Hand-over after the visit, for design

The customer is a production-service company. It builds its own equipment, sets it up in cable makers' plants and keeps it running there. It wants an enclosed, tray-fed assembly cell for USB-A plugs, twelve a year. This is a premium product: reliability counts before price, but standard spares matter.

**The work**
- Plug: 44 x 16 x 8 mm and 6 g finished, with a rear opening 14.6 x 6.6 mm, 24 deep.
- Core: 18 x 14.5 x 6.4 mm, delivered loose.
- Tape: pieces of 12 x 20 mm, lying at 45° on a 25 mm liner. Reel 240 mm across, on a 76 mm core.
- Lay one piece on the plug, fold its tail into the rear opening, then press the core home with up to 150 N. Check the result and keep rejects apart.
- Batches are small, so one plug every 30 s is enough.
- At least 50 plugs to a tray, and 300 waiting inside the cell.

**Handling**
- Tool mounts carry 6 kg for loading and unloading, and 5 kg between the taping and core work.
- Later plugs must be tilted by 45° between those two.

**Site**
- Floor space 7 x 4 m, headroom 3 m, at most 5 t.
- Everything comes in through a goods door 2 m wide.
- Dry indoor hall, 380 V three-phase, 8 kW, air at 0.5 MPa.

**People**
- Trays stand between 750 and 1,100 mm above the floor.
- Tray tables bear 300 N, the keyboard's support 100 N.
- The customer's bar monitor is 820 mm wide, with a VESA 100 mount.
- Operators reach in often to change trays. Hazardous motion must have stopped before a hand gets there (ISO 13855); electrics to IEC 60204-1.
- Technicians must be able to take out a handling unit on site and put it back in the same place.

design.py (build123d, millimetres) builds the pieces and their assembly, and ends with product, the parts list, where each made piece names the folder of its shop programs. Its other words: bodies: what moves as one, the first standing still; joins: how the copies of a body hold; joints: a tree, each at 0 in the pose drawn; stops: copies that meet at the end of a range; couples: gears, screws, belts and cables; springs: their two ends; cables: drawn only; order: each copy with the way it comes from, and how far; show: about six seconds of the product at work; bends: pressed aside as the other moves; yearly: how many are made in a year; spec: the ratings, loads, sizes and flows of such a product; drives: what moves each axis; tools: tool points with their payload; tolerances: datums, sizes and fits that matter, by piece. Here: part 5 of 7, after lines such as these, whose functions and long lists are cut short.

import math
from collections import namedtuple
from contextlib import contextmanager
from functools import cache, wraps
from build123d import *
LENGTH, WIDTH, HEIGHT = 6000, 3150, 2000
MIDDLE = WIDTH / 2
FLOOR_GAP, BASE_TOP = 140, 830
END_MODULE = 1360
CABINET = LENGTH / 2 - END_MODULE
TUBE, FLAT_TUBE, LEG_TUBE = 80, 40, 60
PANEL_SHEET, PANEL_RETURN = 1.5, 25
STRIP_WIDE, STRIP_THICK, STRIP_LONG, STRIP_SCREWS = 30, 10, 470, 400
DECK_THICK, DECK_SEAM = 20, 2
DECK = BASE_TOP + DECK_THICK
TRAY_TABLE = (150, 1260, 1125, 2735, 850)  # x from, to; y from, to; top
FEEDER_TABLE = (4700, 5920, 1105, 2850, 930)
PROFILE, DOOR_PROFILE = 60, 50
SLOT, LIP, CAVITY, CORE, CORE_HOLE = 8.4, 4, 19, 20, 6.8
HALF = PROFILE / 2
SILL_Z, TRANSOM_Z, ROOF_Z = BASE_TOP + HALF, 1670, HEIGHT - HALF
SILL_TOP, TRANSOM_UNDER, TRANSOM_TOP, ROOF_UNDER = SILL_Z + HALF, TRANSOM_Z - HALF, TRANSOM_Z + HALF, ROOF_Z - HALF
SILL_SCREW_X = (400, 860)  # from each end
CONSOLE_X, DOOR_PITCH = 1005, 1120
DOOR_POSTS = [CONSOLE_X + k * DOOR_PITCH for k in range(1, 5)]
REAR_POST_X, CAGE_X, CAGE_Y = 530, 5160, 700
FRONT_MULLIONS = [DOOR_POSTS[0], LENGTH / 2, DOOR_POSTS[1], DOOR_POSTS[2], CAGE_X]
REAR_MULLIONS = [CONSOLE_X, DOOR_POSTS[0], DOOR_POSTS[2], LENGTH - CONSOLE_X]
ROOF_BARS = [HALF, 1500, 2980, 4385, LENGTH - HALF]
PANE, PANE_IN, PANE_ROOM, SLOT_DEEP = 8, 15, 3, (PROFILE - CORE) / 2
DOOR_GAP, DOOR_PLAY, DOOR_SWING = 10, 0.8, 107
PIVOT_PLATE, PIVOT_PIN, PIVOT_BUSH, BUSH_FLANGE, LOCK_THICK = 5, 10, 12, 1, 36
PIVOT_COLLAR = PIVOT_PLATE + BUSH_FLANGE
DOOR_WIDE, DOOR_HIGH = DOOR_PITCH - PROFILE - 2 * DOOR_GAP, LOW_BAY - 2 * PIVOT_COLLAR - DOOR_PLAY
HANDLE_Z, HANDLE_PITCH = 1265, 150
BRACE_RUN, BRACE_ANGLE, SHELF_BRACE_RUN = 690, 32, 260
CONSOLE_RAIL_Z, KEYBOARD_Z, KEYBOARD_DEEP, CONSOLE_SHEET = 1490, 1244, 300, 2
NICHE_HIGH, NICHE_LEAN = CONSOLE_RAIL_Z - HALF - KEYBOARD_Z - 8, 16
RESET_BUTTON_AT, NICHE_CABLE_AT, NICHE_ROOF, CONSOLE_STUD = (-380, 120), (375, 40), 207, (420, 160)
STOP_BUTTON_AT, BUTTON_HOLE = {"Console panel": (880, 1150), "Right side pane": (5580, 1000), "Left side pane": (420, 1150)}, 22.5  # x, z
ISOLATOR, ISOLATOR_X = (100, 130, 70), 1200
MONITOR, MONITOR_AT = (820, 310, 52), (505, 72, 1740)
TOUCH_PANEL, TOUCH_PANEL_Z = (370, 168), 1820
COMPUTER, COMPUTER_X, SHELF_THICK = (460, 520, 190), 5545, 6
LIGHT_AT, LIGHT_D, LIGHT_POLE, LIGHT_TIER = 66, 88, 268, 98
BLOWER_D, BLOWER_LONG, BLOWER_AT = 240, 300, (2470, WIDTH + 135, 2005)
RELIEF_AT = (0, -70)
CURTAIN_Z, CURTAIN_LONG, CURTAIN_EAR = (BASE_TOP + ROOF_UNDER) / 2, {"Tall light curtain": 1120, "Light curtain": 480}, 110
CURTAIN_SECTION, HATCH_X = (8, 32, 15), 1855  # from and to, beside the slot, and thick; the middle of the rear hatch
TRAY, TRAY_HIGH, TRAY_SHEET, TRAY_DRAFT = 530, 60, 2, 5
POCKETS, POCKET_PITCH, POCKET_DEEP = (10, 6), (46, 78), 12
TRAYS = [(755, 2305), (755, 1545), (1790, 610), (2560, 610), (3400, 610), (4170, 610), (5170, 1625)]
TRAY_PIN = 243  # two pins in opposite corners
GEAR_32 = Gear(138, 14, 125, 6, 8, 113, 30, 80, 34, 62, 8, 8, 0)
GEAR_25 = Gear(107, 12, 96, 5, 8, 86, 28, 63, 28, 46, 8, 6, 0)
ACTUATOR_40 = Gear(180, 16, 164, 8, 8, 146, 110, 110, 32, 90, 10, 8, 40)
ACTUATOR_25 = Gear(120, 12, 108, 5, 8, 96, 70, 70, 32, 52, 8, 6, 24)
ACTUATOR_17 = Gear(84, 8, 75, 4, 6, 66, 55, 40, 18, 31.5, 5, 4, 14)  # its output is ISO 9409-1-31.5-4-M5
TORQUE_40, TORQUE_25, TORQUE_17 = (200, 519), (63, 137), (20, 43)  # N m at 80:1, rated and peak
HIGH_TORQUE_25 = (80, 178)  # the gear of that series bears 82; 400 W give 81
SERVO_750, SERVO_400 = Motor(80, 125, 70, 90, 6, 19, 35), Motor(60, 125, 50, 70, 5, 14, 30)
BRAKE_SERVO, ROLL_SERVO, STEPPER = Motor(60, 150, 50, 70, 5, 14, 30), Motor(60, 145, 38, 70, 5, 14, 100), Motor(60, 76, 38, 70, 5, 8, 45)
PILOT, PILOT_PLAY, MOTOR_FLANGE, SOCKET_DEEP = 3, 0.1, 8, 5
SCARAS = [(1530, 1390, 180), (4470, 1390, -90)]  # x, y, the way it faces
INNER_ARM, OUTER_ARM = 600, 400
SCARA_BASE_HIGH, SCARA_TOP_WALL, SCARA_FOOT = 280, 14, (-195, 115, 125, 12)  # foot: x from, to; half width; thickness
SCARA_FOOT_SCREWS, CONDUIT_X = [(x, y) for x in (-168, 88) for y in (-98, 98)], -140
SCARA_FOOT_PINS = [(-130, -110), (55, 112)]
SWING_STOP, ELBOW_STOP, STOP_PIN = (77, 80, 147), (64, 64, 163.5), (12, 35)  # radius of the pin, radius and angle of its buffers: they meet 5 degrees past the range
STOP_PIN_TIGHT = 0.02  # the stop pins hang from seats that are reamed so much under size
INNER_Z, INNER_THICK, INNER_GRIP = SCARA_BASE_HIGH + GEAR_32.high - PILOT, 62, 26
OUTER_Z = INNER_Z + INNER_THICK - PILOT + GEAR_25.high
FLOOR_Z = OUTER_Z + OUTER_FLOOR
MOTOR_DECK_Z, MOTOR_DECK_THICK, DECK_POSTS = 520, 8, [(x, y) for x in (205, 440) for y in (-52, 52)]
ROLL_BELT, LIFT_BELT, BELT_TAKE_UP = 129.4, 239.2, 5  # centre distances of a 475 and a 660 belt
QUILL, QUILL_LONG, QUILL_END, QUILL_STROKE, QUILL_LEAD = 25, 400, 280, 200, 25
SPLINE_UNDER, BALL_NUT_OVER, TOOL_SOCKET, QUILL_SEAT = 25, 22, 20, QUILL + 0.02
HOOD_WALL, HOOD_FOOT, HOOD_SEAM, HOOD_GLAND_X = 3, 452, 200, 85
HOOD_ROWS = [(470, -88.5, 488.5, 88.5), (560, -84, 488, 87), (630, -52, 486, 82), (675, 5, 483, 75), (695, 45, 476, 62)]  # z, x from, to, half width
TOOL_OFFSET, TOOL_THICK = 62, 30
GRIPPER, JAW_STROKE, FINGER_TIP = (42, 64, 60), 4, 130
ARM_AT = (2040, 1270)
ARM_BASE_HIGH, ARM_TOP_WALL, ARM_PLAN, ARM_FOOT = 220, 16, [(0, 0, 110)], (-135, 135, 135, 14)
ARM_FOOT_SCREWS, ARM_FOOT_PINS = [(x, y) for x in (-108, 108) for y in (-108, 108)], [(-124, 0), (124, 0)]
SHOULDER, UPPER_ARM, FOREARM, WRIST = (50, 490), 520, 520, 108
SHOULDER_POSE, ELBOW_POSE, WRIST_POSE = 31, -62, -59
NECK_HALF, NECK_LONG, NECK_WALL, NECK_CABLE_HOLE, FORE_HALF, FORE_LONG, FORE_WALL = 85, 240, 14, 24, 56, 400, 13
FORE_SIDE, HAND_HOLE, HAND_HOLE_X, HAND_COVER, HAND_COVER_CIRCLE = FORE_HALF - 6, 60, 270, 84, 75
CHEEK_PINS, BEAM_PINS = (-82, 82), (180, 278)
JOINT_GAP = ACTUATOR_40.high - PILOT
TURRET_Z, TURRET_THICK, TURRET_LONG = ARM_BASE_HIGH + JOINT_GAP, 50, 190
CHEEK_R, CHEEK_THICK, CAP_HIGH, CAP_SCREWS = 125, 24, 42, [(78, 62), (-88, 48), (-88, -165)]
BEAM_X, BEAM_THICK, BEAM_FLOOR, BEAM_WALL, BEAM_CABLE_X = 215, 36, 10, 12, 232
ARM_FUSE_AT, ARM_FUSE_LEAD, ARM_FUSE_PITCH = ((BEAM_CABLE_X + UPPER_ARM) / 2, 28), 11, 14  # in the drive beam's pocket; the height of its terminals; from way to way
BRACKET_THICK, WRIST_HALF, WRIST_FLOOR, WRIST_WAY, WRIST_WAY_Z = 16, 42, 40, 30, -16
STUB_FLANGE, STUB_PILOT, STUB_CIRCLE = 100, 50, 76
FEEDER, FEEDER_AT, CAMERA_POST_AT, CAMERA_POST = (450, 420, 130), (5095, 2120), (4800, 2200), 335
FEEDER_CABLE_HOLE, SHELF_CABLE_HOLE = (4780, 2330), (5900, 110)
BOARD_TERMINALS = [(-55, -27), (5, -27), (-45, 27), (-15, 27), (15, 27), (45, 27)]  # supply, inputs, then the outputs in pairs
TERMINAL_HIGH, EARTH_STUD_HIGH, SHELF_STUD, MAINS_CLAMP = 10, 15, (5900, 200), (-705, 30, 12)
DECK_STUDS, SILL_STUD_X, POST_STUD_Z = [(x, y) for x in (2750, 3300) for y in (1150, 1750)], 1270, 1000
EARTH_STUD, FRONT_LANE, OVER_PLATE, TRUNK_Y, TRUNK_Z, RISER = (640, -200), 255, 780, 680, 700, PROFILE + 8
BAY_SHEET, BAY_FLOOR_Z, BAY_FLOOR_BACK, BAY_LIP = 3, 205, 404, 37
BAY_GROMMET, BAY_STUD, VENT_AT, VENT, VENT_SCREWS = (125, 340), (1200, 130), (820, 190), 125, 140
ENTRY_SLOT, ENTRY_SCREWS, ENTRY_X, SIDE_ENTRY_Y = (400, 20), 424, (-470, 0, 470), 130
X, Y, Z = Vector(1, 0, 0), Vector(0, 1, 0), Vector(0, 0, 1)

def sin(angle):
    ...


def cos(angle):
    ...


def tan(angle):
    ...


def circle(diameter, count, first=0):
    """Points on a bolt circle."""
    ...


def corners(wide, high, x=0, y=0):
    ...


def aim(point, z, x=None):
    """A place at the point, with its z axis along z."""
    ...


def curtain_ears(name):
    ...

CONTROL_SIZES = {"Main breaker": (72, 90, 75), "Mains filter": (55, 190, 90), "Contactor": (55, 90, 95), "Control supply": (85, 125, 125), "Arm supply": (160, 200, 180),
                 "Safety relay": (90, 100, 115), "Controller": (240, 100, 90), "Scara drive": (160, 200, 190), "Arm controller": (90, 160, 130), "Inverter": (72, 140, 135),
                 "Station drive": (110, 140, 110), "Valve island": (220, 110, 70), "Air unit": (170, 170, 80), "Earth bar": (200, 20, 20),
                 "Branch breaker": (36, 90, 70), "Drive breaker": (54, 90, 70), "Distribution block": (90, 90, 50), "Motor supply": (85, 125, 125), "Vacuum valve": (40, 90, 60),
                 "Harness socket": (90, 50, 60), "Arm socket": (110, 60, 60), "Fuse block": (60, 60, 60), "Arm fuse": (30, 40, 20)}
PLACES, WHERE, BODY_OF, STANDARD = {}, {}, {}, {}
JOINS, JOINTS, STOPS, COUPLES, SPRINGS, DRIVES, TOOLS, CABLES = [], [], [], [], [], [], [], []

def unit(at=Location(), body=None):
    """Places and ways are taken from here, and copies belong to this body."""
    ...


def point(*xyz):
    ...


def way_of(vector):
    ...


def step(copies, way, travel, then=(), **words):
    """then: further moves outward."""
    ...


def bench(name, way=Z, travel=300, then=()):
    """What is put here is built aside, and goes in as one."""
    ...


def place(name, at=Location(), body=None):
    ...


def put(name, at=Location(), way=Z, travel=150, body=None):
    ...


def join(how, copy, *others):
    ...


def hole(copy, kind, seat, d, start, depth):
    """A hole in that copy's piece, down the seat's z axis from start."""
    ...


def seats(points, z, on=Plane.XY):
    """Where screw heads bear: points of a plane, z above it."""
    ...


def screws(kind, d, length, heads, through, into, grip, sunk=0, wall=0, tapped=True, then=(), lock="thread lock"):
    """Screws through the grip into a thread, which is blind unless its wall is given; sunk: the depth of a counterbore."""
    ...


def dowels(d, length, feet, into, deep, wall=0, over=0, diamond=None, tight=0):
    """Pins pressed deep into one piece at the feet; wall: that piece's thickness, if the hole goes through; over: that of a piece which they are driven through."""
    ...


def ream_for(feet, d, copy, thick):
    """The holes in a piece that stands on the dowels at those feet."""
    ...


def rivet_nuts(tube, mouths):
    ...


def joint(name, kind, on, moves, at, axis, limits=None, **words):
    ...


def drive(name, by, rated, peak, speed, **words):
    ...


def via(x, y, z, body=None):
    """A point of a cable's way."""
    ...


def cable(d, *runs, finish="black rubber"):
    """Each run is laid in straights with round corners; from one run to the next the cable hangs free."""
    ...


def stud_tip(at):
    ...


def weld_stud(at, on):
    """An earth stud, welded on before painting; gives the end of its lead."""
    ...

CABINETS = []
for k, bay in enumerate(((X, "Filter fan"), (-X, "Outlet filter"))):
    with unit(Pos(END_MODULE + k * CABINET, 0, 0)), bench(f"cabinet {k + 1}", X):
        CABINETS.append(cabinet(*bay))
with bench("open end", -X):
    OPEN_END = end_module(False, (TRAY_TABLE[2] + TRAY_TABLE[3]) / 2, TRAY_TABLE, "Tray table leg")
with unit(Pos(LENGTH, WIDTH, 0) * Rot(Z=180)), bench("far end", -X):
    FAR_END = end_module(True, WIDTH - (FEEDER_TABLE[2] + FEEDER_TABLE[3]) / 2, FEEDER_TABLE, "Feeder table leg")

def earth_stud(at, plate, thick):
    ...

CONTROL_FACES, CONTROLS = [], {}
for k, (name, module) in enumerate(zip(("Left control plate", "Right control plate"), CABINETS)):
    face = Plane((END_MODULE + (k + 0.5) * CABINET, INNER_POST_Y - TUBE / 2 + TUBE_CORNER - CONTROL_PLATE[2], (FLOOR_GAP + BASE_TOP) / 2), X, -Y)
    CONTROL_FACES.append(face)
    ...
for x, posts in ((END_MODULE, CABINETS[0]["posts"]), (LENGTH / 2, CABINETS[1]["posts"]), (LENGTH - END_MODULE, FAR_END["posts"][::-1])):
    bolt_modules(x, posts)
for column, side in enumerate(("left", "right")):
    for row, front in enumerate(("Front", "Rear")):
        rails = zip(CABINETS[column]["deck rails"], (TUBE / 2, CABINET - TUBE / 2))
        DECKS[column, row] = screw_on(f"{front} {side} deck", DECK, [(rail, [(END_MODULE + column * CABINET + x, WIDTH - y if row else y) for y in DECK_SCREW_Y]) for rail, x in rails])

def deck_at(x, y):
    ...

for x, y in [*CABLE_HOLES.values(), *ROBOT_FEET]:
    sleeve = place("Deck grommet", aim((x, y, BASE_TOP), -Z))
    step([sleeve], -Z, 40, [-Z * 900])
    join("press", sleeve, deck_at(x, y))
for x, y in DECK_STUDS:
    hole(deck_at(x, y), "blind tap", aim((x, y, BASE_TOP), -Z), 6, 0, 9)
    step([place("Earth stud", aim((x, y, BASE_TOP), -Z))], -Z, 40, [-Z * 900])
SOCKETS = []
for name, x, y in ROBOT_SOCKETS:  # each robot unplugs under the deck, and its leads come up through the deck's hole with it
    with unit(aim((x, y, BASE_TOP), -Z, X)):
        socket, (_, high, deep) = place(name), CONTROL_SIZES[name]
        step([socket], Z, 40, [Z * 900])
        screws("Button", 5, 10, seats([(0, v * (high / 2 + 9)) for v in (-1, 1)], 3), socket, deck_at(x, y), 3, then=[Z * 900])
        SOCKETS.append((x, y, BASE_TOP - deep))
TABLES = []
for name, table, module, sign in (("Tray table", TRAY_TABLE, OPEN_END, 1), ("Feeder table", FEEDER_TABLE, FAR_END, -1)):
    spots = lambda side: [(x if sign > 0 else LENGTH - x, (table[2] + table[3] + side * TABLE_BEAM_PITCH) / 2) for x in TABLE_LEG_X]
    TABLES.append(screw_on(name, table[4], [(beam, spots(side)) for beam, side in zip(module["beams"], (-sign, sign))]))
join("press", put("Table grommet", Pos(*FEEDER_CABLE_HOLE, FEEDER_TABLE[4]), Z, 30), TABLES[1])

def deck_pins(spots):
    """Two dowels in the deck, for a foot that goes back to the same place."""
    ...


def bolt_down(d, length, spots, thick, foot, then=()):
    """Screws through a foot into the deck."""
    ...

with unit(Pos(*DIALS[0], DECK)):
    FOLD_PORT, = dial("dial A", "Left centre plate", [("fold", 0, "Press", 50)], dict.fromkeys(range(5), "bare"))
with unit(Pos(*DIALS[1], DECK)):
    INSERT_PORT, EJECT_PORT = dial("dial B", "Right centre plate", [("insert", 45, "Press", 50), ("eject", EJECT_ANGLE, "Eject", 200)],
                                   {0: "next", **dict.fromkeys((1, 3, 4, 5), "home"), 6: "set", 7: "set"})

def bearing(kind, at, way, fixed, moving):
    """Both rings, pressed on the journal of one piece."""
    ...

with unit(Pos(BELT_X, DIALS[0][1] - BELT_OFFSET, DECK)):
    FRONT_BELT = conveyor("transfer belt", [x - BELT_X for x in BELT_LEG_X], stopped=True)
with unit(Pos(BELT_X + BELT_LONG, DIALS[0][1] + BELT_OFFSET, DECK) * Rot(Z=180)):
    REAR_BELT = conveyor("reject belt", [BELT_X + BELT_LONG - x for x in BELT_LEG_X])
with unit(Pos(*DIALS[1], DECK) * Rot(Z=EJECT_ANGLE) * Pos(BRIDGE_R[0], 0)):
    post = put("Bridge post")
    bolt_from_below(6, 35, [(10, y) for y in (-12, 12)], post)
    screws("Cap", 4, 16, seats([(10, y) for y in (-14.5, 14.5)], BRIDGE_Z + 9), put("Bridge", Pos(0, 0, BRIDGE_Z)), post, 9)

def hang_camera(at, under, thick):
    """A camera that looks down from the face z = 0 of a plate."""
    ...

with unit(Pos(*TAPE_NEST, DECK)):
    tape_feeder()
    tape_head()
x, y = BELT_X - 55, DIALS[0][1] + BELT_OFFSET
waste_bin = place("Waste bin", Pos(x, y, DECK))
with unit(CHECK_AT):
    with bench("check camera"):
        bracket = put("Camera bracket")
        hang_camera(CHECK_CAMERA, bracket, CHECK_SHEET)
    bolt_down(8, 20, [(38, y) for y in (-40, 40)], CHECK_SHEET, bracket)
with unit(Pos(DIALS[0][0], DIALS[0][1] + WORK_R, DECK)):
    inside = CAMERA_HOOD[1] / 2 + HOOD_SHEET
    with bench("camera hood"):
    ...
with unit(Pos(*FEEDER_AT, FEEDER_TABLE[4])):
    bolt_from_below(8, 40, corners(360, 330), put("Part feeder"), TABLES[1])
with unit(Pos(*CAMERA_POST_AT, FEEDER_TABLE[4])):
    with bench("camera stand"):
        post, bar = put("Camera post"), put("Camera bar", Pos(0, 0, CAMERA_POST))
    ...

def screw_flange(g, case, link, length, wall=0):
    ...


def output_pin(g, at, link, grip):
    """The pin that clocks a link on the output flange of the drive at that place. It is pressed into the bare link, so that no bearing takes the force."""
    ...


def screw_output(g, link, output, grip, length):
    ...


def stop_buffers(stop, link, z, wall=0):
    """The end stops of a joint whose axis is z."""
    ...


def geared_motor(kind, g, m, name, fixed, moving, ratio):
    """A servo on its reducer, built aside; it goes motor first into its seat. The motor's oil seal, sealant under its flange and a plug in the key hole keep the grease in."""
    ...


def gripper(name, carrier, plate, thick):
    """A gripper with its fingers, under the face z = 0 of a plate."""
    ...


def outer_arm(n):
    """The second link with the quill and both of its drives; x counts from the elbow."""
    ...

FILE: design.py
def scara(n):
    swing, elbow, top = f"{n} swing", f"{n} elbow", INNER_Z + INNER_THICK
    feet = deck_pins(SCARA_FOOT_PINS)
    with bench(n, Z, 200):
        base = put("Scara base")
        ream_for(feet, 8, base, SCARA_FOOT[3])
        stop_buffers(SWING_STOP, base, SCARA_BASE_HIGH, SCARA_TOP_WALL)
        hole(base, "tap", Pos(CONDUIT_X, 0, SCARA_BASE_HIGH), 25, 0, SCARA_TOP_WALL)
        put("Conduit gland", Pos(CONDUIT_X, 0, SCARA_BASE_HIGH), Z, 30)
        with unit(Pos(0, 0, SCARA_BASE_HIGH)):
            case, output, by = geared_motor("Swing", GEAR_32, SERVO_750, swing, "frame", swing, 50)
            screw_flange(GEAR_32, case, base, 25, SCARA_TOP_WALL)
            with unit(Pos(0, 0, INNER_Z - SCARA_BASE_HIGH), swing), bench(f"{n} inner arm"):
                arm = put("Inner arm")
                dowels(*STOP_PIN, [aim((SWING_STOP[0], 0, 0), -Z)], arm, 16, tight=STOP_PIN_TIGHT)
                output_pin(GEAR_32, Pos(0, 0, SCARA_BASE_HIGH - INNER_Z), arm, INNER_GRIP)
                output_pin(GEAR_25, aim((INNER_ARM, 0, OUTER_Z - INNER_Z), -Z, X), arm, INNER_GRIP)
            screw_output(GEAR_32, arm, output, INNER_GRIP, 40)
        screws("Button", 4, 10, seats(circle(112, 3), top + 2), put("Inner arm cap", Pos(0, 0, top), body=swing), arm, 2)
        with unit(Pos(INNER_ARM, 0), elbow):
            stop_buffers(ELBOW_STOP, arm, top)
            with bench(f"{n} outer arm"):
                output = outer_arm(n)
            with unit(aim((0, 0, OUTER_Z), -Z, X)):
                screw_output(GEAR_25, arm, output, INNER_GRIP, 40)
        cover = put("Inner arm cover", Pos(0, 0, INNER_Z - 2), -Z, 12, swing)
        screws("Button", 4, 10, [aim((x, side * y, INNER_Z - 2), -Z) for x, y in ((100, 70), (316, 66), (560, 59)) for side in (-1, 1)], cover, arm, 2)
    bolt_down(10, 30, SCARA_FOOT_SCREWS, SCARA_FOOT[3], base)
    joint(swing, "hinge", "frame", swing, (0, 0, INNER_Z), Z, (-130, 130))
    joint(elbow, "hinge", swing, elbow, (INNER_ARM, 0, OUTER_Z), -Z, (-145, 145))
    drive(swing, by, 76, 216, 360)


SCARA_FRAMES = {name: Pos(x, y, DECK) * Rot(Z=facing) for name, (x, y, facing) in zip(("loader", "unloader"), SCARAS)}
for name, frame in SCARA_FRAMES.items():
    with unit(frame):
        scara(name)


# ---- 7. Six-axis arm: from the shoulder on, x runs along the link and z along the axis of its joint, toward the viewer
SHOULDER_AT = Pos(SHOULDER[0], 0, SHOULDER[1]) * Rot(X=90)
UPPER_ARM_AT = SHOULDER_AT * Rot(Z=SHOULDER_POSE)
FOREARM_AT = UPPER_ARM_AT * Pos(UPPER_ARM, 0) * Rot(Z=ELBOW_POSE)
WRIST_AT = FOREARM_AT * Pos(FOREARM, 0) * Rot(Z=WRIST_POSE)
ACTUATORS = {"Large": (ACTUATOR_40, 30, *TORQUE_40), "Middle": (ACTUATOR_25, 25, *HIGH_TORQUE_25), "Small": (ACTUATOR_17, 16, *TORQUE_17)}  # with the length of their screws


def actuator(size, at, link, other, name, speed, wall=0, pose=0):
    """An actuator in the link's seat; its output belongs to the other body. The speed is its top speed; it gives the rated torque up to 225 degrees a second."""
    g, length, rated, peak = ACTUATORS[size]
    with unit(at):
        case, output = place(f"{size} actuator", body=BODY_OF[link]), place(f"{size} actuator output", Rot(Z=-pose), other)
        step([case, output], Z, g.long + 20)
        screw_flange(g, case, link, length, wall)
    drive(name, [case, output], rated, peak, speed, brake=True)
    return output


def idle_side(at, link, other, wall):
    """A stub axle on the link, with its bearing, whose outer ring floats in the other body."""
    with unit(at):
        stub = put("Stub axle", travel=30, body=BODY_OF[link])
        screws("Cap", 6, 30, seats(circle(STUB_CIRCLE, 4, 45), JOINT_GAP - 10), stub, link, JOINT_GAP - 10, 7, wall=wall)
        bearing("Axle", Pos(0, 0, JOINT_GAP + 1), Z, other, stub)


def hand_hole_cover(link, x, z, wall=0):
    with unit(aim((x, 0, z), -Z, -X), BODY_OF[link]):
        screws("Button", 4, 8, seats(circle(HAND_COVER_CIRCLE, 3), 2), put("Hand hole cover", travel=20), link, 2, wall=wall)


def wrist():
    """The last three axes; the frame is the forearm's."""
    across, g = Plane.YZ.location, ACTUATOR_17
    forearm = put("Forearm", body="arm elbow")
    output = actuator("Small", across * Pos(0, 0, FORE_LONG), forearm, "arm roll", "arm roll", 500, FORE_WALL)
    hand_hole_cover(forearm, HAND_HOLE_X, -FORE_SIDE, FORE_SIDE + FORE_WALL - FORE_HALF)
    with bench("wrist bracket", X, 150):
        bracket = put("Wrist bracket", body="arm roll")
        for at in (across * Pos(0, 0, FORE_LONG), Pos(FOREARM, 0, WRIST_HALF) * Rot(Z=WRIST_POSE)):
            output_pin(g, at, bracket, BRACKET_THICK - PILOT)
    with unit(across * Pos(0, 0, FORE_LONG)):
        screw_output(g, bracket, output, BRACKET_THICK - PILOT, 20)
    with unit(Pos(FOREARM, 0) * Rot(Z=WRIST_POSE)):
        with bench("wrist", -Z, 100):
            body = put("Wrist body", body="arm pitch")
            output = actuator("Small", Pos(0, 0, WRIST_HALF), body, "arm roll", "arm pitch", 500)
            flange_copy = actuator("Small", across * Pos(0, 0, WRIST) * Rot(Z=90), body, "arm flange", "arm flange", 500, pose=90)
            hand_hole_cover(body, 0, -WRIST_HALF)
        with unit(Pos(0, 0, WRIST_HALF)):
            screw_output(g, bracket, output, BRACKET_THICK - PILOT, 20)
        with unit(aim((WRIST + g.high, 0, 0), -X, Y), "arm flange"):
            with bench("arm tool", -Z, 60):
                plate = put("Arm tool plate")
                output_pin(g, aim((0, 0, g.high), -Z, X), plate, 12)
                with unit(Pos(TOOL_OFFSET, 0, -12)):
                    gripper("arm gripper", "arm flange", plate, 12 + PILOT)
            TOOLS.append({"on": flange_copy, "at": point(0, 0, 0), "payload_kg": 5})
        with unit(across * Pos(0, 0, WRIST)):
            screw_output(g, plate, flange_copy, 12, 20)
        joint("arm pitch", "hinge", "arm roll", "arm pitch", (0, 0, 0), Z, (-120 - WRIST_POSE, 120 - WRIST_POSE))
        joint("arm flange", "hinge", "arm pitch", "arm flange", (WRIST + g.high, 0, 0), X, (-360, 360))
    joint("arm roll", "hinge", "arm elbow", "arm roll", (FORE_LONG, 0, 0), X, (-190, 190))
    return forearm


def upper_arm():
    """The forearm between the two beams, and these on the casting; the frame is the upper arm's."""
    elbow, flip = Pos(UPPER_ARM, 0) * Rot(Z=ELBOW_POSE), Rot(X=180)
    with unit(elbow):
        forearm = wrist()
        output = actuator("Middle", Pos(0, 0, FORE_HALF), forearm, "arm shoulder", "arm elbow", 400, FORE_WALL, ELBOW_POSE)
        idle_side(flip * Pos(0, 0, FORE_HALF), forearm, "arm shoulder", FORE_WALL)
        joint("arm elbow", "hinge", "arm shoulder", "arm elbow", (0, 0, 0), Z, (-125 - ELBOW_POSE, 125 - ELBOW_POSE))
    with bench("drive beam", Z, 150):
        beams = [put("Drive beam", Pos(0, 0, NECK_HALF))]
        output_pin(ACTUATOR_25, Pos(UPPER_ARM, 0, FORE_HALF), beams[0], BEAM_FLOOR)
        with unit(Pos(*ARM_FUSE_AT, NECK_HALF + BEAM_FLOOR + PILOT) * Rot(Z=90)):
            screws("Button", 4, 10, seats([(0, v * (CONTROL_SIZES["Arm fuse"][1] / 2 + 9)) for v in (-1, 1)], 3), put("Arm fuse", travel=40), beams[0], 3)
    with unit(Pos(UPPER_ARM, 0, FORE_HALF)):
        screw_output(ACTUATOR_25, beams[0], output, BEAM_FLOOR, 25)
    casting = put("Upper arm", way=-Z)
    beams.append(put("Idle beam", Pos(0, 0, -NECK_HALF), -Z))
    for beam, side in zip(beams, (Location(), flip)):
        with unit(side * Pos(0, 0, NECK_HALF)):
            screws("Cap", 8, 25, seats(corners(66, 56, BEAM_CABLE_X - 2), BEAM_FLOOR + PILOT), beam, casting, BEAM_FLOOR + PILOT, wall=NECK_WALL)
            feet = [Pos(x, 0) for x in BEAM_PINS]
            ream_for(feet, 8, beam, BEAM_FLOOR + PILOT)
            dowels(8, 24, feet, casting, 12, NECK_WALL, BEAM_THICK)
            spots = [(x, y * v) for x, y in ((BEAM_X, 53), ((BEAM_X + UPPER_ARM) / 2, 58), (UPPER_ARM, 63)) for v in (-1, 1)]
            screws("Button", 4, 10, seats(spots, BEAM_THICK + 2), put("Beam cover", Pos(0, 0, BEAM_THICK)), beam, 2)
    output = actuator("Large", Pos(0, 0, NECK_HALF), casting, "arm waist", "arm shoulder", 300, NECK_WALL, SHOULDER_POSE)
    idle_side(flip * Pos(0, 0, NECK_HALF), casting, "arm waist", NECK_WALL)
    return output

def six_axis_arm():
    inner = NECK_HALF + JOINT_GAP
    feet, base = deck_pins(ARM_FOOT_PINS), put("Arm base")
    ream_for(feet, 8, base, ARM_FOOT[3])
    bolt_down(12, 30, ARM_FOOT_SCREWS, ARM_FOOT[3], base)
    output = actuator("Large", Pos(0, 0, ARM_BASE_HIGH), base, "arm waist", "arm waist", 350, ARM_TOP_WALL)
    with bench("turret", Z, 150):
        turret = put("Turret", Pos(0, 0, TURRET_Z), body="arm waist")
        output_pin(ACTUATOR_40, Pos(0, 0, ARM_BASE_HIGH), turret, 21)
    with unit(Pos(0, 0, ARM_BASE_HIGH)):
        screw_output(ACTUATOR_40, turret, output, 21, 35)
    with bench("upper arm"):
        with unit(UPPER_ARM_AT, "arm shoulder"):
            output = upper_arm()
        with unit(SHOULDER_AT, "arm waist"):
            with bench("drive cheek", Z, 150):
                cheeks = [put("Drive cheek", Pos(0, 0, inner))]
                output_pin(ACTUATOR_40, Pos(0, 0, NECK_HALF), cheeks[0], CHEEK_THICK - PILOT)
            cheeks.append(put("Idle cheek", Pos(0, 0, -inner), -Z))
            with unit(Pos(0, 0, NECK_HALF)):
                screw_output(ACTUATOR_40, cheeks[0], output, CHEEK_THICK - PILOT, 35)
    with unit(SHOULDER_AT, "arm waist"):
        for cheek, cap, side in zip(cheeks, ("Drive cap", "Idle cap"), (1, -1)):
            outside, y = side * (inner + CHEEK_THICK), TURRET_Z + TURRET_THICK / 2 - SHOULDER[1]
            screws("Cap", 10, 45, [aim((x - SHOULDER[0], y, outside), Z * side) for x in (-60, 0, 60)], cheek, turret, CHEEK_THICK)
            feet = [aim((x - SHOULDER[0], y, side * inner), Z * side) for x in CHEEK_PINS]
            ream_for(feet, 8, cheek, CHEEK_THICK)
            dowels(8, 40, feet, turret, 40 - CHEEK_THICK, over=CHEEK_THICK)
            heads = [aim((x, y, outside + side * 6), Z * side) for x, y in CAP_SCREWS]
            screws("Cap", 4, 16, heads, put(cap, Pos(0, 0, outside), Z * side, 60), cheek, 6, CAP_HIGH - 6)
        joint("arm shoulder", "hinge", "arm waist", "arm shoulder", (0, 0, 0), Z, (-45 - SHOULDER_POSE, 195 - SHOULDER_POSE))
    joint("arm waist", "hinge", "frame", "arm waist", (0, 0, ARM_BASE_HIGH), Z, (-170, 170))


with unit(Pos(*ARM_AT, DECK)):
    six_axis_arm()


# ---- 8. Guard
ENDS = {}


def member(name, start, end, way=Z, travel=150, x=None):
    """A profile between two points of its centre line."""
    along = (Vector(end) - Vector(start)).normalized()
    copy = put(name, aim(start, along, x or (X if abs(along.X) < 0.5 else Y)), way, travel)
    ENDS[copy] = (aim(start, -along), aim(end, along))
    return copy


def butt(rail, end, through, size=PROFILE):
    """A screw from the floor of the far slot, through one profile into the core of the rail's end."""
    grip, sunk = (15, PROFILE - 15) if through.startswith("Corner") else ((size + CORE) / 2, (size - CORE) / 2)
    screws("Button", 8, round(grip + size / 2 - 10), [ENDS[rail][end] * Pos(0, 0, grip)], through, rail, grip, sunk, wall=23)


def connector(at, a, b, way, travel=80):
    """A corner connector whose three faces look along a, b and their cross product."""
    return put("Corner connector", aim(at, a.cross(b), a), way, travel)


def hammer_nuts(faces):
    """Nuts dropped into a slot under each face, whose x axis lies across the slot, and given a quarter turn."""
    nuts = [place("Hammer nut", face * Pos(0, 0, -LIP)) for face in faces]
    for nut, face in zip(nuts, faces):
        axis = Plane(face).z_dir
        step([nut], axis, 15, turn={"at": point(*face.position), "axis": way_of(axis), "angle": 90})
    return nuts


def screw_to_nuts(copy, faces, nuts, grip, length, sunk=0):
    for axis in sorted({tuple(round(v) for v in Plane(face).z_dir) for face in faces}):
        pairs = [(face * Pos(0, 0, grip), nut) for face, nut in zip(faces, nuts) if Plane(face).z_dir.dot(Vector(axis)) > 0.5]
        screws("Cap" if sunk else "Button", 6, length, [head for head, _ in pairs], copy, [nut for _, nut in pairs], grip, sunk, tapped=False)


def mount(name, at, way, faces, grip, length, sunk=0, travel=100):
    """A piece screwed to hammer nuts."""
    nuts = hammer_nuts(faces)
    copy = put(name, at, way, travel)
    screw_to_nuts(copy, faces, nuts, grip, length, sunk)
    return copy


STOP_BUTTONS = []


def stop_button(pane_copy, y, out):
    x, z = STOP_BUTTON_AT[pane_copy.rpartition("-")[0]]
    with unit(aim((x, y - out.Y * PANE / 2, z), out)):
        hole(pane_copy, "clear", Location(), BUTTON_HOLE, -PANE, PANE)
        put("Stop button", travel=60)
        put("Button nut", way=-Z, travel=60)
        STOP_BUTTONS.append([via(0, 0, z) for z in (HALF + PANE / 2 - SIDE_ENTRY_Y, -40)])


def upright_pane(name, x0, x1, y, z0, z1, rail):
    copy = put(name, aim(((x0 + x1) / 2, y, (z0 + z1) / 2), -Y, X), Z, HEIGHT - z0)
    join("rests", copy, rail)
    return copy


DOORS = []


def door(post_x, hand, y, out):
    """A leaf beside the post, slid in from inside with its two pivots; hand: 1 if it reaches toward +x. out: the way it opens."""
    name, s = f"door {len(DOORS) + 1}", DOOR_PROFILE / 2
    x = post_x + hand * (HALF + DOOR_GAP + s)
    latch, z0 = x + hand * (DOOR_WIDE - DOOR_PROFILE), SILL_TOP + PIVOT_COLLAR
    z1 = z0 + DOOR_HIGH
    pivots = [aim((x, y, z), up, up.cross(out)) for z, up in ((SILL_TOP, Z), (TRANSOM_UNDER, -Z))]
    hooks = [at * aim((0, HALF, -HALF), Y, Z) for at in pivots]
    nuts = hammer_nuts(hooks)
    with unit(body=name), bench(name, -out, 140, [Z * 1100]):
        stile = member("Hinge stile", (x, y, z0), (x, y, z1), x=X * hand)
        rails = [member("Door rail", (x + hand * s, y, z), (latch - hand * s, y, z), X * hand) for z in (z0 + s, z1 - s)]
        for end in (0, 1):
            butt(rails[end], 0, stile, DOOR_PROFILE)
            hole(stile, "blind ream", ENDS[stile][end], PIVOT_BUSH, 0, 15)
            join("press", put("Pivot bush", ENDS[stile][end], Plane(ENDS[stile][end]).z_dir, 20), stile)
        join("rests", put("Door pane", aim(((x + latch) / 2, y, (z0 + z1 - PANE_ROOM) / 2), -Y, X), X * hand, DOOR_WIDE), rails[0])
        closing = member("Latch stile", (latch, y, z0), (latch, y, z1), X * hand, x=X * hand)
        for rail in rails:
            butt(rail, 1, closing, DOOR_PROFILE)
        face = aim((latch, y + out.Y * s, HANDLE_Z), out, X)
        mount("Door handle", face, out, [face * Pos(0, v * HANDLE_PITCH / 2) for v in (-1, 1)], 12, 25, sunk=48)
        switch_x = latch - hand * 90
        face = aim((switch_x, y - out.Y * s, z1 - s), -out, X * out.Y)
        keeper = mount("Door keeper", face, -out, [face * Pos(v, 0) * Rot(Z=90) for v in (-52, 52)], HALF - s, 16)
        hinges = [put("Door pivot", at, -Plane(at).z_dir, 20, "frame") for at in pivots]
    for hinge, hook, nut in zip(hinges, hooks, nuts):
        screw_to_nuts(hinge, [hook], [nut], PIVOT_PLATE, 16)
    joint(name, "hinge", "frame", name, (x, y, z0), Z * hand * out.Y, (0, DOOR_SWING), holds_by="hand")  # shut, the switch's magnet holds it, and its lock while the cell runs
    DOORS.append({"name": name, "latch": switch_x, "keeper": keeper, "out": out})


def wall(side, y, out, short_posts, hinges, mullions, band):
    """One long side: sill and posts, then low panes, the transom, doors, mullions and the band of panes."""
    front = side == "Front"
    rails = [OPEN_END["tops"][not front], CABINETS[0]["tops"][not front], CABINETS[1]["tops"][not front], FAR_END["tops"][front]]
    spots = [SILL_SCREW_X, *[[END_MODULE + k * CABINET + x for x in (SILL_SCREW_X[0], CABINET - SILL_SCREW_X[0])] for k in (0, 1)], [LENGTH - x for x in SILL_SCREW_X]]
    nuts = [copy for rail, xs in zip(rails, spots) for copy in rivet_nuts(rail, seats([(x, y) for x in xs], BASE_TOP))]
    with bench(f"{side} sill"):
        sill = member(f"{side} sill", (PROFILE, y, SILL_Z), (LENGTH - PROFILE, y, SILL_Z))
        posts = [member(f"{side} {end} post", (x, y, BASE_TOP), (x, y, ROOF_UNDER), way) for end, x, way in (("left", HALF, -X), ("right", LENGTH - HALF, X))]
        butt(sill, 0, posts[0])
        butt(sill, 1, posts[1])
        shorts = [member("Door post", (x, y, SILL_TOP), (x, y, TRANSOM_UNDER)) for x in short_posts]
        first = member("Console post", (CONSOLE_X, y, SILL_TOP), (CONSOLE_X, y, ROOF_UNDER)) if front else posts[0]
        for post in shorts + [first] * front:
            butt(post, 0, sill)
    grip = (PROFILE + CORE) / 2
    screws("Button", 8, 55, seats([(x, y) for xs in spots for x in xs], BASE_TOP + grip), sill, nuts, grip, PROFILE - grip, tapped=False)
    stop_button(upright_pane("Right side pane", DOOR_POSTS[3], LENGTH - HALF, y, SILL_TOP, TRANSOM_UNDER, sill), y, out)
    if front:
        stop_button(upright_pane("Console panel", HALF, CONSOLE_X, y, SILL_TOP, KEYBOARD_Z - PANE_IN - 1, sill), y, out)
        rail = member("Console rail", (PROFILE, y, CONSOLE_RAIL_Z), (CONSOLE_X - HALF, y, CONSOLE_RAIL_Z), -Y)
        butt(rail, 0, posts[0])
        butt(rail, 1, first)
    else:
        stop_button(upright_pane("Left side pane", HALF, REAR_POST_X, y, SILL_TOP, TRANSOM_UNDER, sill), y, out)
    transom = member(f"{side} transom", ((CONSOLE_X if front else HALF) + HALF, y, TRANSOM_Z), (LENGTH - PROFILE, y, TRANSOM_Z), Z, 400)
    butt(transom, 0, first)
    butt(transom, 1, posts[1])
    for post in shorts:
        butt(post, 1, transom)
    before = len(DOORS)
    for x, hand in hinges:
        door(x, hand, y, out)
    for leaf in DOORS[before:]:
        face = aim((leaf["latch"], y - out.Y * HALF, TRANSOM_Z), -out, X * out.Y)
        leaf["switch"] = mount("Door switch", face, -out, [face * Pos(v, 0) * Rot(Z=90) for v in (-28, 28)], 6, 20, sunk=LOCK_THICK - 6)
        STOPS.append({"joint": leaf["name"], "at": 0, "between": [leaf["keeper"], leaf["switch"]]})
    uprights = [member("Shelf mullion" if x == CAGE_X else "Mullion", (x, y, TRANSOM_TOP), (x, y, ROOF_UNDER)) for x in mullions]
    edges = [CONSOLE_X if front else HALF, *mullions, LENGTH - HALF]
    panes = [upright_pane(name, x0, x1, y, TRANSOM_TOP, ROOF_UNDER, transom) for name, x0, x1 in zip(band, edges, edges[1:])]
    return {"posts": posts, "transom": transom, "uprights": uprights + [first] * front, "panes": panes}


FRONT = wall("Front", HALF, -Y, DOOR_POSTS, [(CONSOLE_X, 1), (DOOR_POSTS[0], 1), (DOOR_POSTS[1], 1), (DOOR_POSTS[3], -1)], FRONT_MULLIONS,
             ["Band pane", "Short band pane", "Narrow band pane", "Band pane", "Touch panel plate"])
REAR = wall("Rear", WIDTH - HALF, Y, [REAR_POST_X, *DOOR_POSTS], [(REAR_POST_X, 1), (DOOR_POSTS[0], 1), (DOOR_POSTS[1], 1), (DOOR_POSTS[3], -1)], REAR_MULLIONS,
            ["Corner band pane", "Band pane", "Long band pane", "Rear band pane", "Corner band pane"])

# The computer's shelf hangs under the roof at the far front corner.
far, high = LENGTH - HALF, ROOF_UNDER - HALF
with bench("shelf frame", Y):
    post = member("Shelf post", (CAGE_X, CAGE_Y, TRANSOM_TOP), (CAGE_X, CAGE_Y, high - HALF))
    lower, upper = connector((CAGE_X, CAGE_Y, TRANSOM_Z), -Y, X, -Z), connector((CAGE_X, CAGE_Y, high), X, -Y, Z)
    side_rails, back_rails = [], []
    for end, cube, z in ((0, lower, TRANSOM_Z), (1, upper, high)):
        butt(post, end, cube)
        side_rails.append(member("Shelf side rail", (CAGE_X, PROFILE, z), (CAGE_X, CAGE_Y - HALF, z), -Y))
        back_rails.append(member("Shelf back rail", (CAGE_X + HALF, CAGE_Y, z), (far - HALF, CAGE_Y, z), X))
        butt(side_rails[-1], 1, cube)
        butt(back_rails[-1], 0, cube)
    cube = connector((far, CAGE_Y, TRANSOM_Z), -X, -Y, X)
    hanger = member("Shelf hanger", (far, CAGE_Y, TRANSOM_TOP), (far, CAGE_Y, ROOF_UNDER), X)
    end_rail = member("Shelf end rail", (far, PROFILE, TRANSOM_Z), (far, CAGE_Y - HALF, TRANSOM_Z), -Y)
    for rail, end, through in ((back_rails[0], 1, cube), (hanger, 0, cube), (end_rail, 1, cube), (back_rails[1], 1, hanger)):
        butt(rail, end, through)
butt(side_rails[0], 0, FRONT["transom"])
butt(side_rails[1], 0, FRONT["uprights"][4])


def brace(name, x, y, inward, run, angle, post, rail, rail_under):
    """A mitred profile from a corner post up to the rail above, screwed through both."""
    start, end = Vector(x, y, rail_under - run * tan(angle)), Vector(x, y + inward * run, rail_under)
    copy = member(name, start, end, Y * inward - Z, 60, x=Z * cos(angle) - Y * inward * sin(angle))
    ENDS[copy] = (aim(start, -Y * inward), aim(end, Z))
    butt(copy, 0, post)
    butt(copy, 1, rail)


def setting_strip(rail, y, inward):
    join("glue", put("Setting strip", aim((sum(ROOF_BARS[3:]) / 2, y + inward.Y * CORE / 2, ROOF_Z), inward, X), inward, 30), rail)


brace("Shelf brace", far, PROFILE, 1, SHELF_BRACE_RUN, 45, FRONT["posts"][1], end_rail, TRANSOM_UNDER)

faces = [aim((x, y, TRANSOM_TOP), Z, X) for x, y in corners(far - CAGE_X, 480, (far + CAGE_X) / 2, (CAGE_Y + HALF) / 2)]
shelf = mount("Computer shelf", Pos(0, 0, TRANSOM_TOP), X, faces, SHELF_THICK, 16, travel=900)
earth_stud(Pos(*SHELF_STUD, TRANSOM_TOP + SHELF_THICK), shelf, SHELF_THICK)
join("press", put("Table grommet", Pos(*SHELF_CABLE_HOLE, TRANSOM_TOP + SHELF_THICK), Z, 30), shelf)
computer = put("Vision computer", Pos(COMPUTER_X, 0, TRANSOM_TOP + SHELF_THICK), -Y, 650)
screws("Button", 6, 12, [aim((x, y, TRANSOM_TOP), -Z) for x, y in corners(380, 340, COMPUTER_X, 300)], shelf, computer, SHELF_THICK)

with bench("roof", Z, 400):
    bars = [member("Left roof rail", (HALF, PROFILE, ROOF_Z), (HALF, WIDTH - PROFILE, ROOF_Z))]
    for k, nth in enumerate(("First", "Second", "Third", "Fourth")):
        x0, x1 = ROOF_BARS[k:k + 2]
        ridge = member(f"{nth} ridge", (x0 + HALF, MIDDLE, ROOF_Z), (x1 - HALF, MIDDLE, ROOF_Z), X)
        if k:
            mount("Ridge splice", aim((x0, MIDDLE, ROOF_UNDER), -Z, X), -Z, [aim((x0 + v, MIDDLE, ROOF_UNDER), -Z, Y) for v in (-70, 70)], 6, 20)
        else:
            butt(ridge, 0, bars[0])
        bars.append(member("Roof bar" if k < 3 else "Right roof rail", (x1, PROFILE, ROOF_Z), (x1, WIDTH - PROFILE, ROOF_Z), X))
        butt(ridge, 1, bars[-1])
        for y, way in (((HALF + MIDDLE) / 2, -Y), (WIDTH - (HALF + MIDDLE) / 2, Y)):
            if k == 3:
                setting_strip(ridge, MIDDLE, way)
            glass = put(f"{nth} roof pane", Pos((x0 + x1) / 2, y, ROOF_Z - SLOT / 2) * Rot(Z=180 * (k == 3)), way, MIDDLE)
            join("rests", glass, *bars[-2:])
    for side, y, out in ((FRONT, HALF, -Y), (REAR, WIDTH - HALF, Y)):
        name = f"{'Front' if side is FRONT else 'Rear'} roof rail"
        with bench(name, out, 150):
            side["roof rail"] = member(name, (PROFILE, y, ROOF_Z), (LENGTH - PROFILE, y, ROOF_Z))
            setting_strip(side["roof rail"], y, -out)
        for bar in bars[1:-1]:
            butt(bar, side is REAR, side["roof rail"])
        side["cubes"] = []
        for end, x, inward, bar in ((0, HALF, X, bars[0]), (1, far, -X, bars[-1])):
            a, b = (inward, -out) if inward.cross(-out).Z < 0 else (-out, inward)
            side["cubes"].append(connector((x, y, ROOF_Z), a, b, Z))
            butt(side["roof rail"], end, side["cubes"][-1])
            butt(bar, side is REAR, side["cubes"][-1])
    faces = [aim((FEEDER_AT[0] + v, MIDDLE, ROOF_UNDER), -Z, Y) for v in (-13, 13)]
    nuts = hammer_nuts(faces)
    with bench("feeder camera", -Z, 100):
        camera_arm = put("Camera arm", Pos(FEEDER_AT[0], MIDDLE, ROOF_UNDER - 20))
        hang_camera(Pos(*FEEDER_AT, ROOF_UNDER - 20), camera_arm, 20)
    screw_to_nuts(camera_arm, faces, nuts, 20, 30)
for side in (FRONT, REAR):
    for post, cube in zip(side["posts"], side["cubes"]):
        butt(post, 1, cube)
    for upright in side["uprights"]:
        butt(upright, 1, side["roof rail"])
butt(hanger, 1, bars[-1])
brace("Brace", HALF, PROFILE, 1, BRACE_RUN, BRACE_ANGLE, FRONT["posts"][0], bars[0], ROOF_UNDER)
brace("Brace", HALF, WIDTH - PROFILE, -1, BRACE_RUN, BRACE_ANGLE, REAR["posts"][0], bars[0], ROOF_UNDER)


# ---- 9. Console, lights and panels
def console_faces(*heights):
    return [aim((x, HALF, z), out, Y) for x, out in ((PROFILE, X), (CONSOLE_X - HALF, -X)) for z in heights]


def profile_stud(at, out, across):
    """An earth stud in a hammer nut; gives the end of its lead."""
    face = aim(at, out, across)
    hammer_nuts([face])
    put("Earth stud", face, out, 20)
    return stud_tip(face)


centre = (HALF + CONSOLE_X) / 2
NICHE_BACK = Pos(centre, KEYBOARD_DEEP - 2, KEYBOARD_Z + 2.5 * CONSOLE_SHEET) * Rot(X=90 + NICHE_LEAN)
faces = console_faces(KEYBOARD_Z + 60, KEYBOARD_Z + 160)
nuts = hammer_nuts(faces)
with bench("keyboard niche", Y, 120):
    keyboard_tray = put("Keyboard tray", Pos(centre, 0, KEYBOARD_Z))
    with unit(NICHE_BACK):
        niche_back = put("Keyboard back", way=-Z, travel=260)
        join("weld", niche_back, keyboard_tray)
        NICHE_STUD = weld_stud(Pos(*CONSOLE_STUD) * Rot(X=180), niche_back)
        join("press", put("Small grommet", Pos(*NICHE_CABLE_AT, CONSOLE_SHEET), Z, 20), niche_back)
        put("Reset button", Pos(RESET_BUTTON_AT), Z, 60)
        put("Button nut", Pos(RESET_BUTTON_AT), -Z, 60)
screw_to_nuts(keyboard_tray, faces, nuts, CONSOLE_SHEET, 16)
for name, x, y in (("Keyboard", 430, 125), ("Mouse", 865, 130)):
    join("rests", put(name, Pos(x, y, KEYBOARD_Z + CONSOLE_SHEET), -Y, 260), keyboard_tray)
back = Plane((centre, MONITOR_AT[1] + CONSOLE_SHEET, (ROOF_UNDER + CONSOLE_RAIL_Z + HALF) / 2), X, -Y)
faces = console_faces(1580, 1880)
nuts = hammer_nuts(faces)
with bench("monitor plate", Y, 100):
    monitor_plate = put("Monitor plate", back.location)
    MONITOR_STUD = weld_stud(back.location * Rot(X=180) * Pos(*CONSOLE_STUD), monitor_plate)
screw_to_nuts(monitor_plate, faces, nuts, CONSOLE_SHEET, 16)
screen = Plane(MONITOR_AT, X, -Y)
screws("Button", 4, 10, [seat * Rot(X=180) for seat in seats(corners(100, 100), -CONSOLE_SHEET, screen)], monitor_plate, put("Monitor", screen.location, -Y), CONSOLE_SHEET)
screen = Plane(((CAGE_X + DOOR_POSTS[2]) / 2, HALF - PANE / 2, TOUCH_PANEL_Z), X, -Y)
heads = [seat * Rot(X=180) for seat in seats(corners(TOUCH_PANEL[0] - 20, TOUCH_PANEL[1] - 40), -PANE, screen)]
screws("Button", 4, 16, heads, FRONT["panes"][4], put("Touch panel", screen.location, -Y), PANE, then=[Y * 900, X * 1600])

faces = [aim((LIGHT_AT + 26, HALF, HEIGHT), Z, Y), aim((HALF, LIGHT_AT + 26, HEIGHT), Z, X)]
nuts = hammer_nuts(faces)
light = [place("Stack light pole", Pos(LIGHT_AT, LIGHT_AT, HEIGHT))]
light += [place(name, Pos(LIGHT_AT, LIGHT_AT, HEIGHT + LIGHT_POLE + k * LIGHT_TIER)) for k, name in enumerate(("Blue lamp", "Yellow lamp", "Red lamp", "Stack light cap"))]
step(light, Z, 50)
screws("Button", 6, 20, [face * Pos(0, 0, 8) for face in faces], light[0], nuts, 8, tapped=False)
mount("Vacuum blower", Pos(BLOWER_AT), Y, [aim((BLOWER_AT[0] + v * (BLOWER_LONG / 2 + 24), WIDTH, ROOF_Z), Y, Z) for v in (-1, 1)], 8, 20)
put("Relief valve", Pos(BLOWER_AT) * aim((BLOWER_LONG / 2, *RELIEF_AT), X), X, 30)
face = aim((ISOLATOR_X, WIDTH, SILL_Z), Y, -X)
mount("Mains isolator", face, Y, [face * Pos(side * (ISOLATOR[0] / 2 + 10), 0) * Rot(Z=90) for side in (-1, 1)], 4, 16)
SILL_STUDS = [profile_stud((SILL_STUD_X, y, SILL_Z), inward, Z) for y, inward in ((PROFILE, Y), (WIDTH - PROFILE, -Y))]
POST_STUD, ROOF_STUD = profile_stud((far, PROFILE, POST_STUD_Z), Y, X), profile_stud((DOOR_POSTS[0] + 40, WIDTH, ROOF_Z), Y, Z)

# Light curtains span both open ends from skirt to roof, and the rear hatch. At 14 resolution ISO 13855 asks 2000 mm/s times the stopping time:
# the SCARAs stay 450 from the beams, and swing at a safely limited 100 degrees a second within 1100 of them, from which the swing alone stops in 0.16 s.
# What the elbow adds, and so the limits of both, has still to be worked out from measured delays.
CURTAINS = [("Tall light curtain", aim((x, y, CURTAIN_Z), out, inward)) for x, out in ((0, -X), (LENGTH, X)) for y, inward in ((HALF, Y), (WIDTH - HALF, -Y))]
CURTAINS += [("Light curtain", aim((HATCH_X, WIDTH, z), Y, inward)) for z, inward in ((SILL_Z, Z), (TRANSOM_Z, -Z))]
for name, face in CURTAINS:
    mount(name, face, Plane(face).z_dir, [face * Pos(0, v) for v in curtain_ears(name)], 4, 16)

bay = Plane(((CAGE_X + far) / 2, 0, (TRANSOM_TOP + ROOF_UNDER) / 2), X, -Y)
mount("Computer guard", bay.location, -Y, seats(corners(far - CAGE_X, 120), 0, bay), PANE, 20)

PANEL_STUDS = []
for k, module in enumerate(CABINETS):
    for y, face, out in ((TUBE / 2, 0, -Y), (WIDTH - TUBE / 2, WIDTH, Y)):
        centre = Vector(END_MODULE + (k + 0.5) * CABINET, face, (FLOOR_GAP + BASE_TOP) / 2)
        with bench(f"cabinet panel {len(PANEL_STUDS) + 1}", out, 150):
            panel = put("Cabinet panel", aim(centre, -out, X))
            PANEL_STUDS.append(weld_stud(aim(centre - out * PANEL_SHEET + X * (BAY_STUD[0] - CABINET / 2), -out), panel))
        for side in (1, -1):
            heads = [aim(centre + (side * (TUBE + STRIP_WIDE / 2 - CABINET / 2), 0, v * STRIP_SCREWS / 2), out) for v in (-1, 1)]
            screws("Button", 6, 12, heads, panel, module["strips"][side, y], PANEL_SHEET, wall=STRIP_THICK)

for x, y in TRAYS:
    support, z = (TABLES[0], TRAY_TABLE[4]) if x < END_MODULE else (TABLES[1], FEEDER_TABLE[4]) if x > LENGTH - END_MODULE else (deck_at(x, y), DECK)
    dowels(10, 30, [Pos(x + v, y + v, z) for v in (-TRAY_PIN, TRAY_PIN)], support, 16, wall=DECK_THICK)
    tray = put("Tray", Pos(x, y, z), Z, 30)
    join("rests", tray, support)
    if (x, y) == TRAYS[1]:
        join("rests", put("Usb plug", Pos(x + POCKET_PITCH[0] / 2, y + POCKET_PITCH[1] / 2, z + TRAY_HIGH - POCKET_DEEP) * Rot(Z=-90), Z, 20), tray)


# ---- 10. Cables and air lines
TERMINALS = {}
AIR, EARTH, DATA, SIGNAL, LOW_VOLTAGE, LINER = "#2f7fd0 plastic", "#9ab820 plastic", "#3c7a4a plastic", "grey plastic", "#2848a0 plastic", "#e8e2c8 plastic"


def path(*points, at=Location(), body=None):
    with unit(at, body):
        return [via(*p) for p in points]


def terminal(copy, lane=None):
    """The next free terminal of a case, and the point in front of it that is clear of all cases."""
    face, x, y, wide, high, deep = CONTROLS[copy]
    k = TERMINALS[copy] = TERMINALS.get(copy, -1) + 1
    u, v = BOARD_TERMINALS[k] if copy.startswith("Driver board") else (0.18 * wide * (k % 5 - 2), 0.13 * high * (k // 5 - 2))
    return [("frame", face.from_local_coords((x + u, y + v, z))) for z in (deep, lane or FRONT_LANE + len(CABLES) % 16 * 3)]


def link(d, *copies, finish="black rubber"):
    """A chain of leads from case to case."""
    for a, b in zip(copies, copies[1:]):
        cable(d, terminal(a) + terminal(b)[::-1], finish=finish)


def up_through(copy, hole, z, k=0):
    """From a case through the nearest entry of its plate, along under the deck and up through a hole, k leads aside from its centre, to z above the deck."""
    way, x, y = terminal(copy), hole[0] + 14 * k, hole[1]
    u, v, lane, low = way[-1][1].X, way[-1][1].Y, TRUNK_Y + len(CABLES) % 16 * 14, TRUNK_Z - len(CABLES) % 4 * 14
    entry, half = min((CONTROLS[copy][0].origin.X + at for at in ENTRY_X), key=lambda at: abs(at - u)), ENTRY_SLOT[0] / 2 - 15
    u = min(max(u, entry - half), entry + half)
    across = [(u, lane - 180, OVER_PLATE), (x, lane + 20, low)] if abs(x - u) < 250 else [(u, lane - 120, OVER_PLATE), (u + math.copysign(120, x - u), lane, low), (x, lane, low)]
    return way + path((u, v, OVER_PLATE), *across, (x, y, low), (x, y, DECK + z))


def along_front(copy, x):
    """From a case along the inside of the front panels, in line with the entries in the bay's sides."""
    way = terminal(copy, CONTROLS[copy][0].origin.Y - SIDE_ENTRY_Y)
    return way + path((x, SIDE_ENTRY_Y, way[-1][1].Z))


def to_socket(copy, socket, k):
    """From a case to a robot's socket under the deck."""
    return up_through(copy, (socket[0], socket[1] - 9), socket[2] - DECK, k)


def from_socket(socket, k, x, y):
    """From a robot's socket to a place under its hole in the deck."""
    u, v, z = socket[0] + 14 * k, socket[1] + 9, socket[2]
    return path((u, v, z), (u, v, z - 100), (x, y, z - 100))


def earth_lead(*ways):
    cable(5, sum(ways, []), finish=EARTH)


def up_console_post(copy, k, z):
    x = CONSOLE_X + 9 * k
    return along_front(copy, x) + path((x, RISER + 40, BASE_TOP - 30), (x, RISER, SILL_TOP + 60), (x, RISER, z))


def to_computer(k, start=None):
    """From the computer to over the hole in its shelf and, if a place is given, on through it, down the corner post and under the deck to that place."""
    x, y, z = SHELF_CABLE_HOLE[0] + 9 * (k % 3 - 1), SHELF_CABLE_HOLE[1] + 9 * (k // 3 - 1), TRANSOM_TOP + 60 + 12 * k
    way = path((COMPUTER_X + COMPUTER[0] / 2, y, z), (x, y, z))
    if start is None:
        return way
    lane, low = TRUNK_Y + 260 + 10 * k, TRUNK_Z - 60
    return way + path((x, y, low), (x, lane, low), (start[0], lane, low), (*start, low))


# Cabinets: mains (5 x 4 mm2) by way of the isolator, earth and air come from behind, along the floor and up through the floor of the bay
y, z, (u, v) = WIDTH + ISOLATOR[2] / 2, SILL_Z - ISOLATOR[1], (END_MODULE + BAY_GROMMET[0], BAY_GROMMET[1])
cable(14, path((ISOLATOR_X - 24, y + 200, 7), (ISOLATOR_X - 24, y, 7), (ISOLATOR_X - 24, y, z)))
way = path((ISOLATOR_X + 24, y, z), (ISOLATOR_X + 24, y, 7), (u, y, 7), (u, v, 7), (u, v, BAY_FLOOR_Z + 90))
x, y, z = CONTROL_FACES[0].from_local_coords(MAINS_CLAMP)
cable(14, way + path((x, y, z - 100), (x, y, OVER_PLATE - 60), (x, y - FRONT_LANE, OVER_PLATE - 60)) + terminal("Main breaker-1")[::-1])
for d, copy, x, finish in ((7, "Earth bar-1", u + 14, EARTH), (10, "Air unit-1", u + CABINET, AIR)):
    way, z = terminal(copy), BAY_FLOOR_Z + 70
    cable(d, path((x + 40, WIDTH - 100, d / 2), (x, v, d / 2), (x, v, z), (x, way[-1][1].Y, z)) + way[::-1], finish=finish)
link(12, "Main breaker-1", "Mains filter-1", "Contactor-1", "Contactor-2", "Distribution block-1")  # 4 mm2
for k, load in enumerate(("Scara drive-1", "Arm supply-1", "Inverter-1", "Inverter-2", "Scara drive-2"), 1):
    link(9, "Distribution block-1", f"Drive breaker-{k}", load)  # 1.5 mm2
link(7, "Mains filter-1", "Branch breaker-1", "Control supply-1")
link(7, "Distribution block-1", "Branch breaker-2")
link(7, "Distribution block-1", "Branch breaker-3", "Station drive-1")
link(7, "Branch breaker-3", "Motor supply-1")
link(7, "Motor supply-1", "Station drive-1", finish=LOW_VOLTAGE)
link(14, "Arm supply-1", "Arm controller-1")
for load in ("Safety relay-1", "Controller-1", "Driver board-1", "Driver board-2"):
    link(6, "Fuse block-1", load, finish=LOW_VOLTAGE)
x, z = END_MODULE + VENT_AT[0] - VENT / 2 + 0.5, BAY_FLOOR_Z + 35
cable(4, along_front("Fuse block-1", x - 140) + path((x - 60, VENT_AT[1], z), (x, VENT_AT[1], z)), finish=LOW_VOLTAGE)
AMPLIFIERS = ("Scara drive-1", "Arm controller-1", "Inverter-1", "Station drive-1", "Inverter-2", "Scara drive-2")
for load in ("Contactor-1", "Contactor-2", "Air unit-1", "Controller-1", *AMPLIFIERS):
    link(5, "Safety relay-1", load, finish=SIGNAL)
link(6, "Controller-1", *AMPLIFIERS, finish=DATA)
for load in ("Driver board-1", "Driver board-2", "Vacuum valve-1"):
    link(6, "Controller-1", load, finish=SIGNAL)
for _ in BOARD_TERMINALS[2:]:
    link(5, "Driver board-2", "Valve island-1", finish=SIGNAL)
link(10, "Air unit-1", "Valve island-1", finish=AIR)
for face in CONTROL_FACES:
    cable(5, terminal("Earth bar-1") + path((*EARTH_STUD, FRONT_LANE), (*EARTH_STUD, EARTH_STUD_HIGH), at=face.location), finish=EARTH)
for spot in DECK_STUDS:
    cable(5, up_through("Earth bar-1", spot, -DECK_THICK - EARTH_STUD_HIGH), finish=EARTH)
x, y = SHELF_CABLE_HOLE[0], SHELF_CABLE_HOLE[1] + 12
cable(5, along_front("Earth bar-1", x - 150) + path((x, y, BASE_TOP), (x, y, TRANSOM_TOP + 60), (*SHELF_STUD, TRANSOM_TOP + 60), (*SHELF_STUD, TRANSOM_TOP + SHELF_THICK + EARTH_STUD_HIGH)), finish=EARTH)
for tip in (OPEN_END["earth"], FAR_END["earth"], *[module["earth"][0] for module in CABINETS]):
    earth_lead(along_front("Earth bar-1", tip[0][1].X), tip)
for foot, tip in zip([tip for module in CABINETS for tip in module["earth"]], PANEL_STUDS):
    earth_lead(foot, path((foot[0][1].X, foot[0][1].Y, tip[0][1].Z)), tip)
earth_lead(along_front("Earth bar-1", SILL_STUD_X), path((SILL_STUD_X, SIDE_ENTRY_Y, SILL_Z)), SILL_STUDS[0])

earth_lead(up_through("Earth bar-1", (SILL_STUD_X, WIDTH - SIDE_ENTRY_Y), SILL_Z - DECK), SILL_STUDS[1])
earth_lead(along_front("Earth bar-1", far - 110), path((far - 110, SIDE_ENTRY_Y, POST_STUD_Z), (far, SIDE_ENTRY_Y, POST_STUD_Z)), POST_STUD)
for tip in (NICHE_STUD, MONITOR_STUD):
    x, y, z = tip[0][1]
    earth_lead(along_front("Earth bar-1", CONSOLE_X + 30), path((CONSOLE_X + 30, SIDE_ENTRY_Y, KEYBOARD_Z), (CONSOLE_X + 30, y + 60, z), (x, y + 60, z)), tip)

# SCARA arms: the harness arches from the base to the outer arm; air tube and camera lead go down the quill
for k, (name, frame) in enumerate(SCARA_FRAMES.items()):
    harness = SOCKETS[k]
    cable(12, to_socket(f"Scara drive-{k + 1}", harness, -2))
    cable(4, to_socket("Valve island-1", harness, 0), finish=AIR)
    x, y, z = harness[0] + 28, harness[1] - 9, harness[2]
    cable(6, to_computer(4 + k, (x, y)) + path((x, y, z)), finish=DATA)
    under = lambda x, y: tuple((frame * Pos(x, y)).position)[:2]
    socket = SCARA_BASE_HIGH - GEAR_32.long - SERVO_750.long + 4
    cable(9, from_socket(harness, -1, *under(0, 36)) + path((0, 36, 20), (0, 42, socket - 40), (0, 42, socket), at=frame))
    outer, x = {"at": frame * Pos(INNER_ARM, 0), "body": f"{name} elbow"}, HOOD_GLAND_X
    plugs, deck_top = FLOOR_Z + 30, MOTOR_DECK_Z + MOTOR_DECK_THICK
    cable(16, from_socket(harness, 1, *under(-25, 0)) + path((-25, 0, 20), (CONDUIT_X, 0, 150), (CONDUIT_X, 0, HOOD_ROWS[-1][0]), at=frame), path((x, 0, HOOD_ROWS[-1][0] + 60), (x, 0, plugs), **outer))
    for u, end, z in ((-8, 11, OUTER_Z + GEAR_25.long + SERVO_400.long - 14), (0, OUTER_ARM - LIFT_BELT - 11, deck_top + BRAKE_SERVO.long - 14)):
        cable(6, path((x + u, -26, plugs), (x + u, -33, z), (end, -33, z), **outer))
    end, z = OUTER_ARM - ROLL_BELT - 11, deck_top + ROLL_SERVO.long - 14
    cable(6, path((x + 8, -26, plugs), (x + 8, -46, z), (end - 60, -46, z), (end - 25, -34, z), (end, -34, z), **outer))
    for d, side, y, half, finish in ((4, 1, 18, GRIPPER[1] / 2, AIR), (5, -1, 27, 22, DATA)):
        u, z = OUTER_ARM + 3 * side, QUILL_END + TOOL_SOCKET - TOOL_THICK - 38
        cable(d, path((x, y, plugs), (x, y + 22, 640), (270, y + 20, 660), (330, y / 2, 750), (350, y / 3, 785), **outer),
              path((u, 0, QUILL_END + QUILL_LONG), (u, 0, z), (OUTER_ARM + side * (TOOL_OFFSET - half), 0, z), at=outer["at"], body=f"{name} lift"), finish=finish)
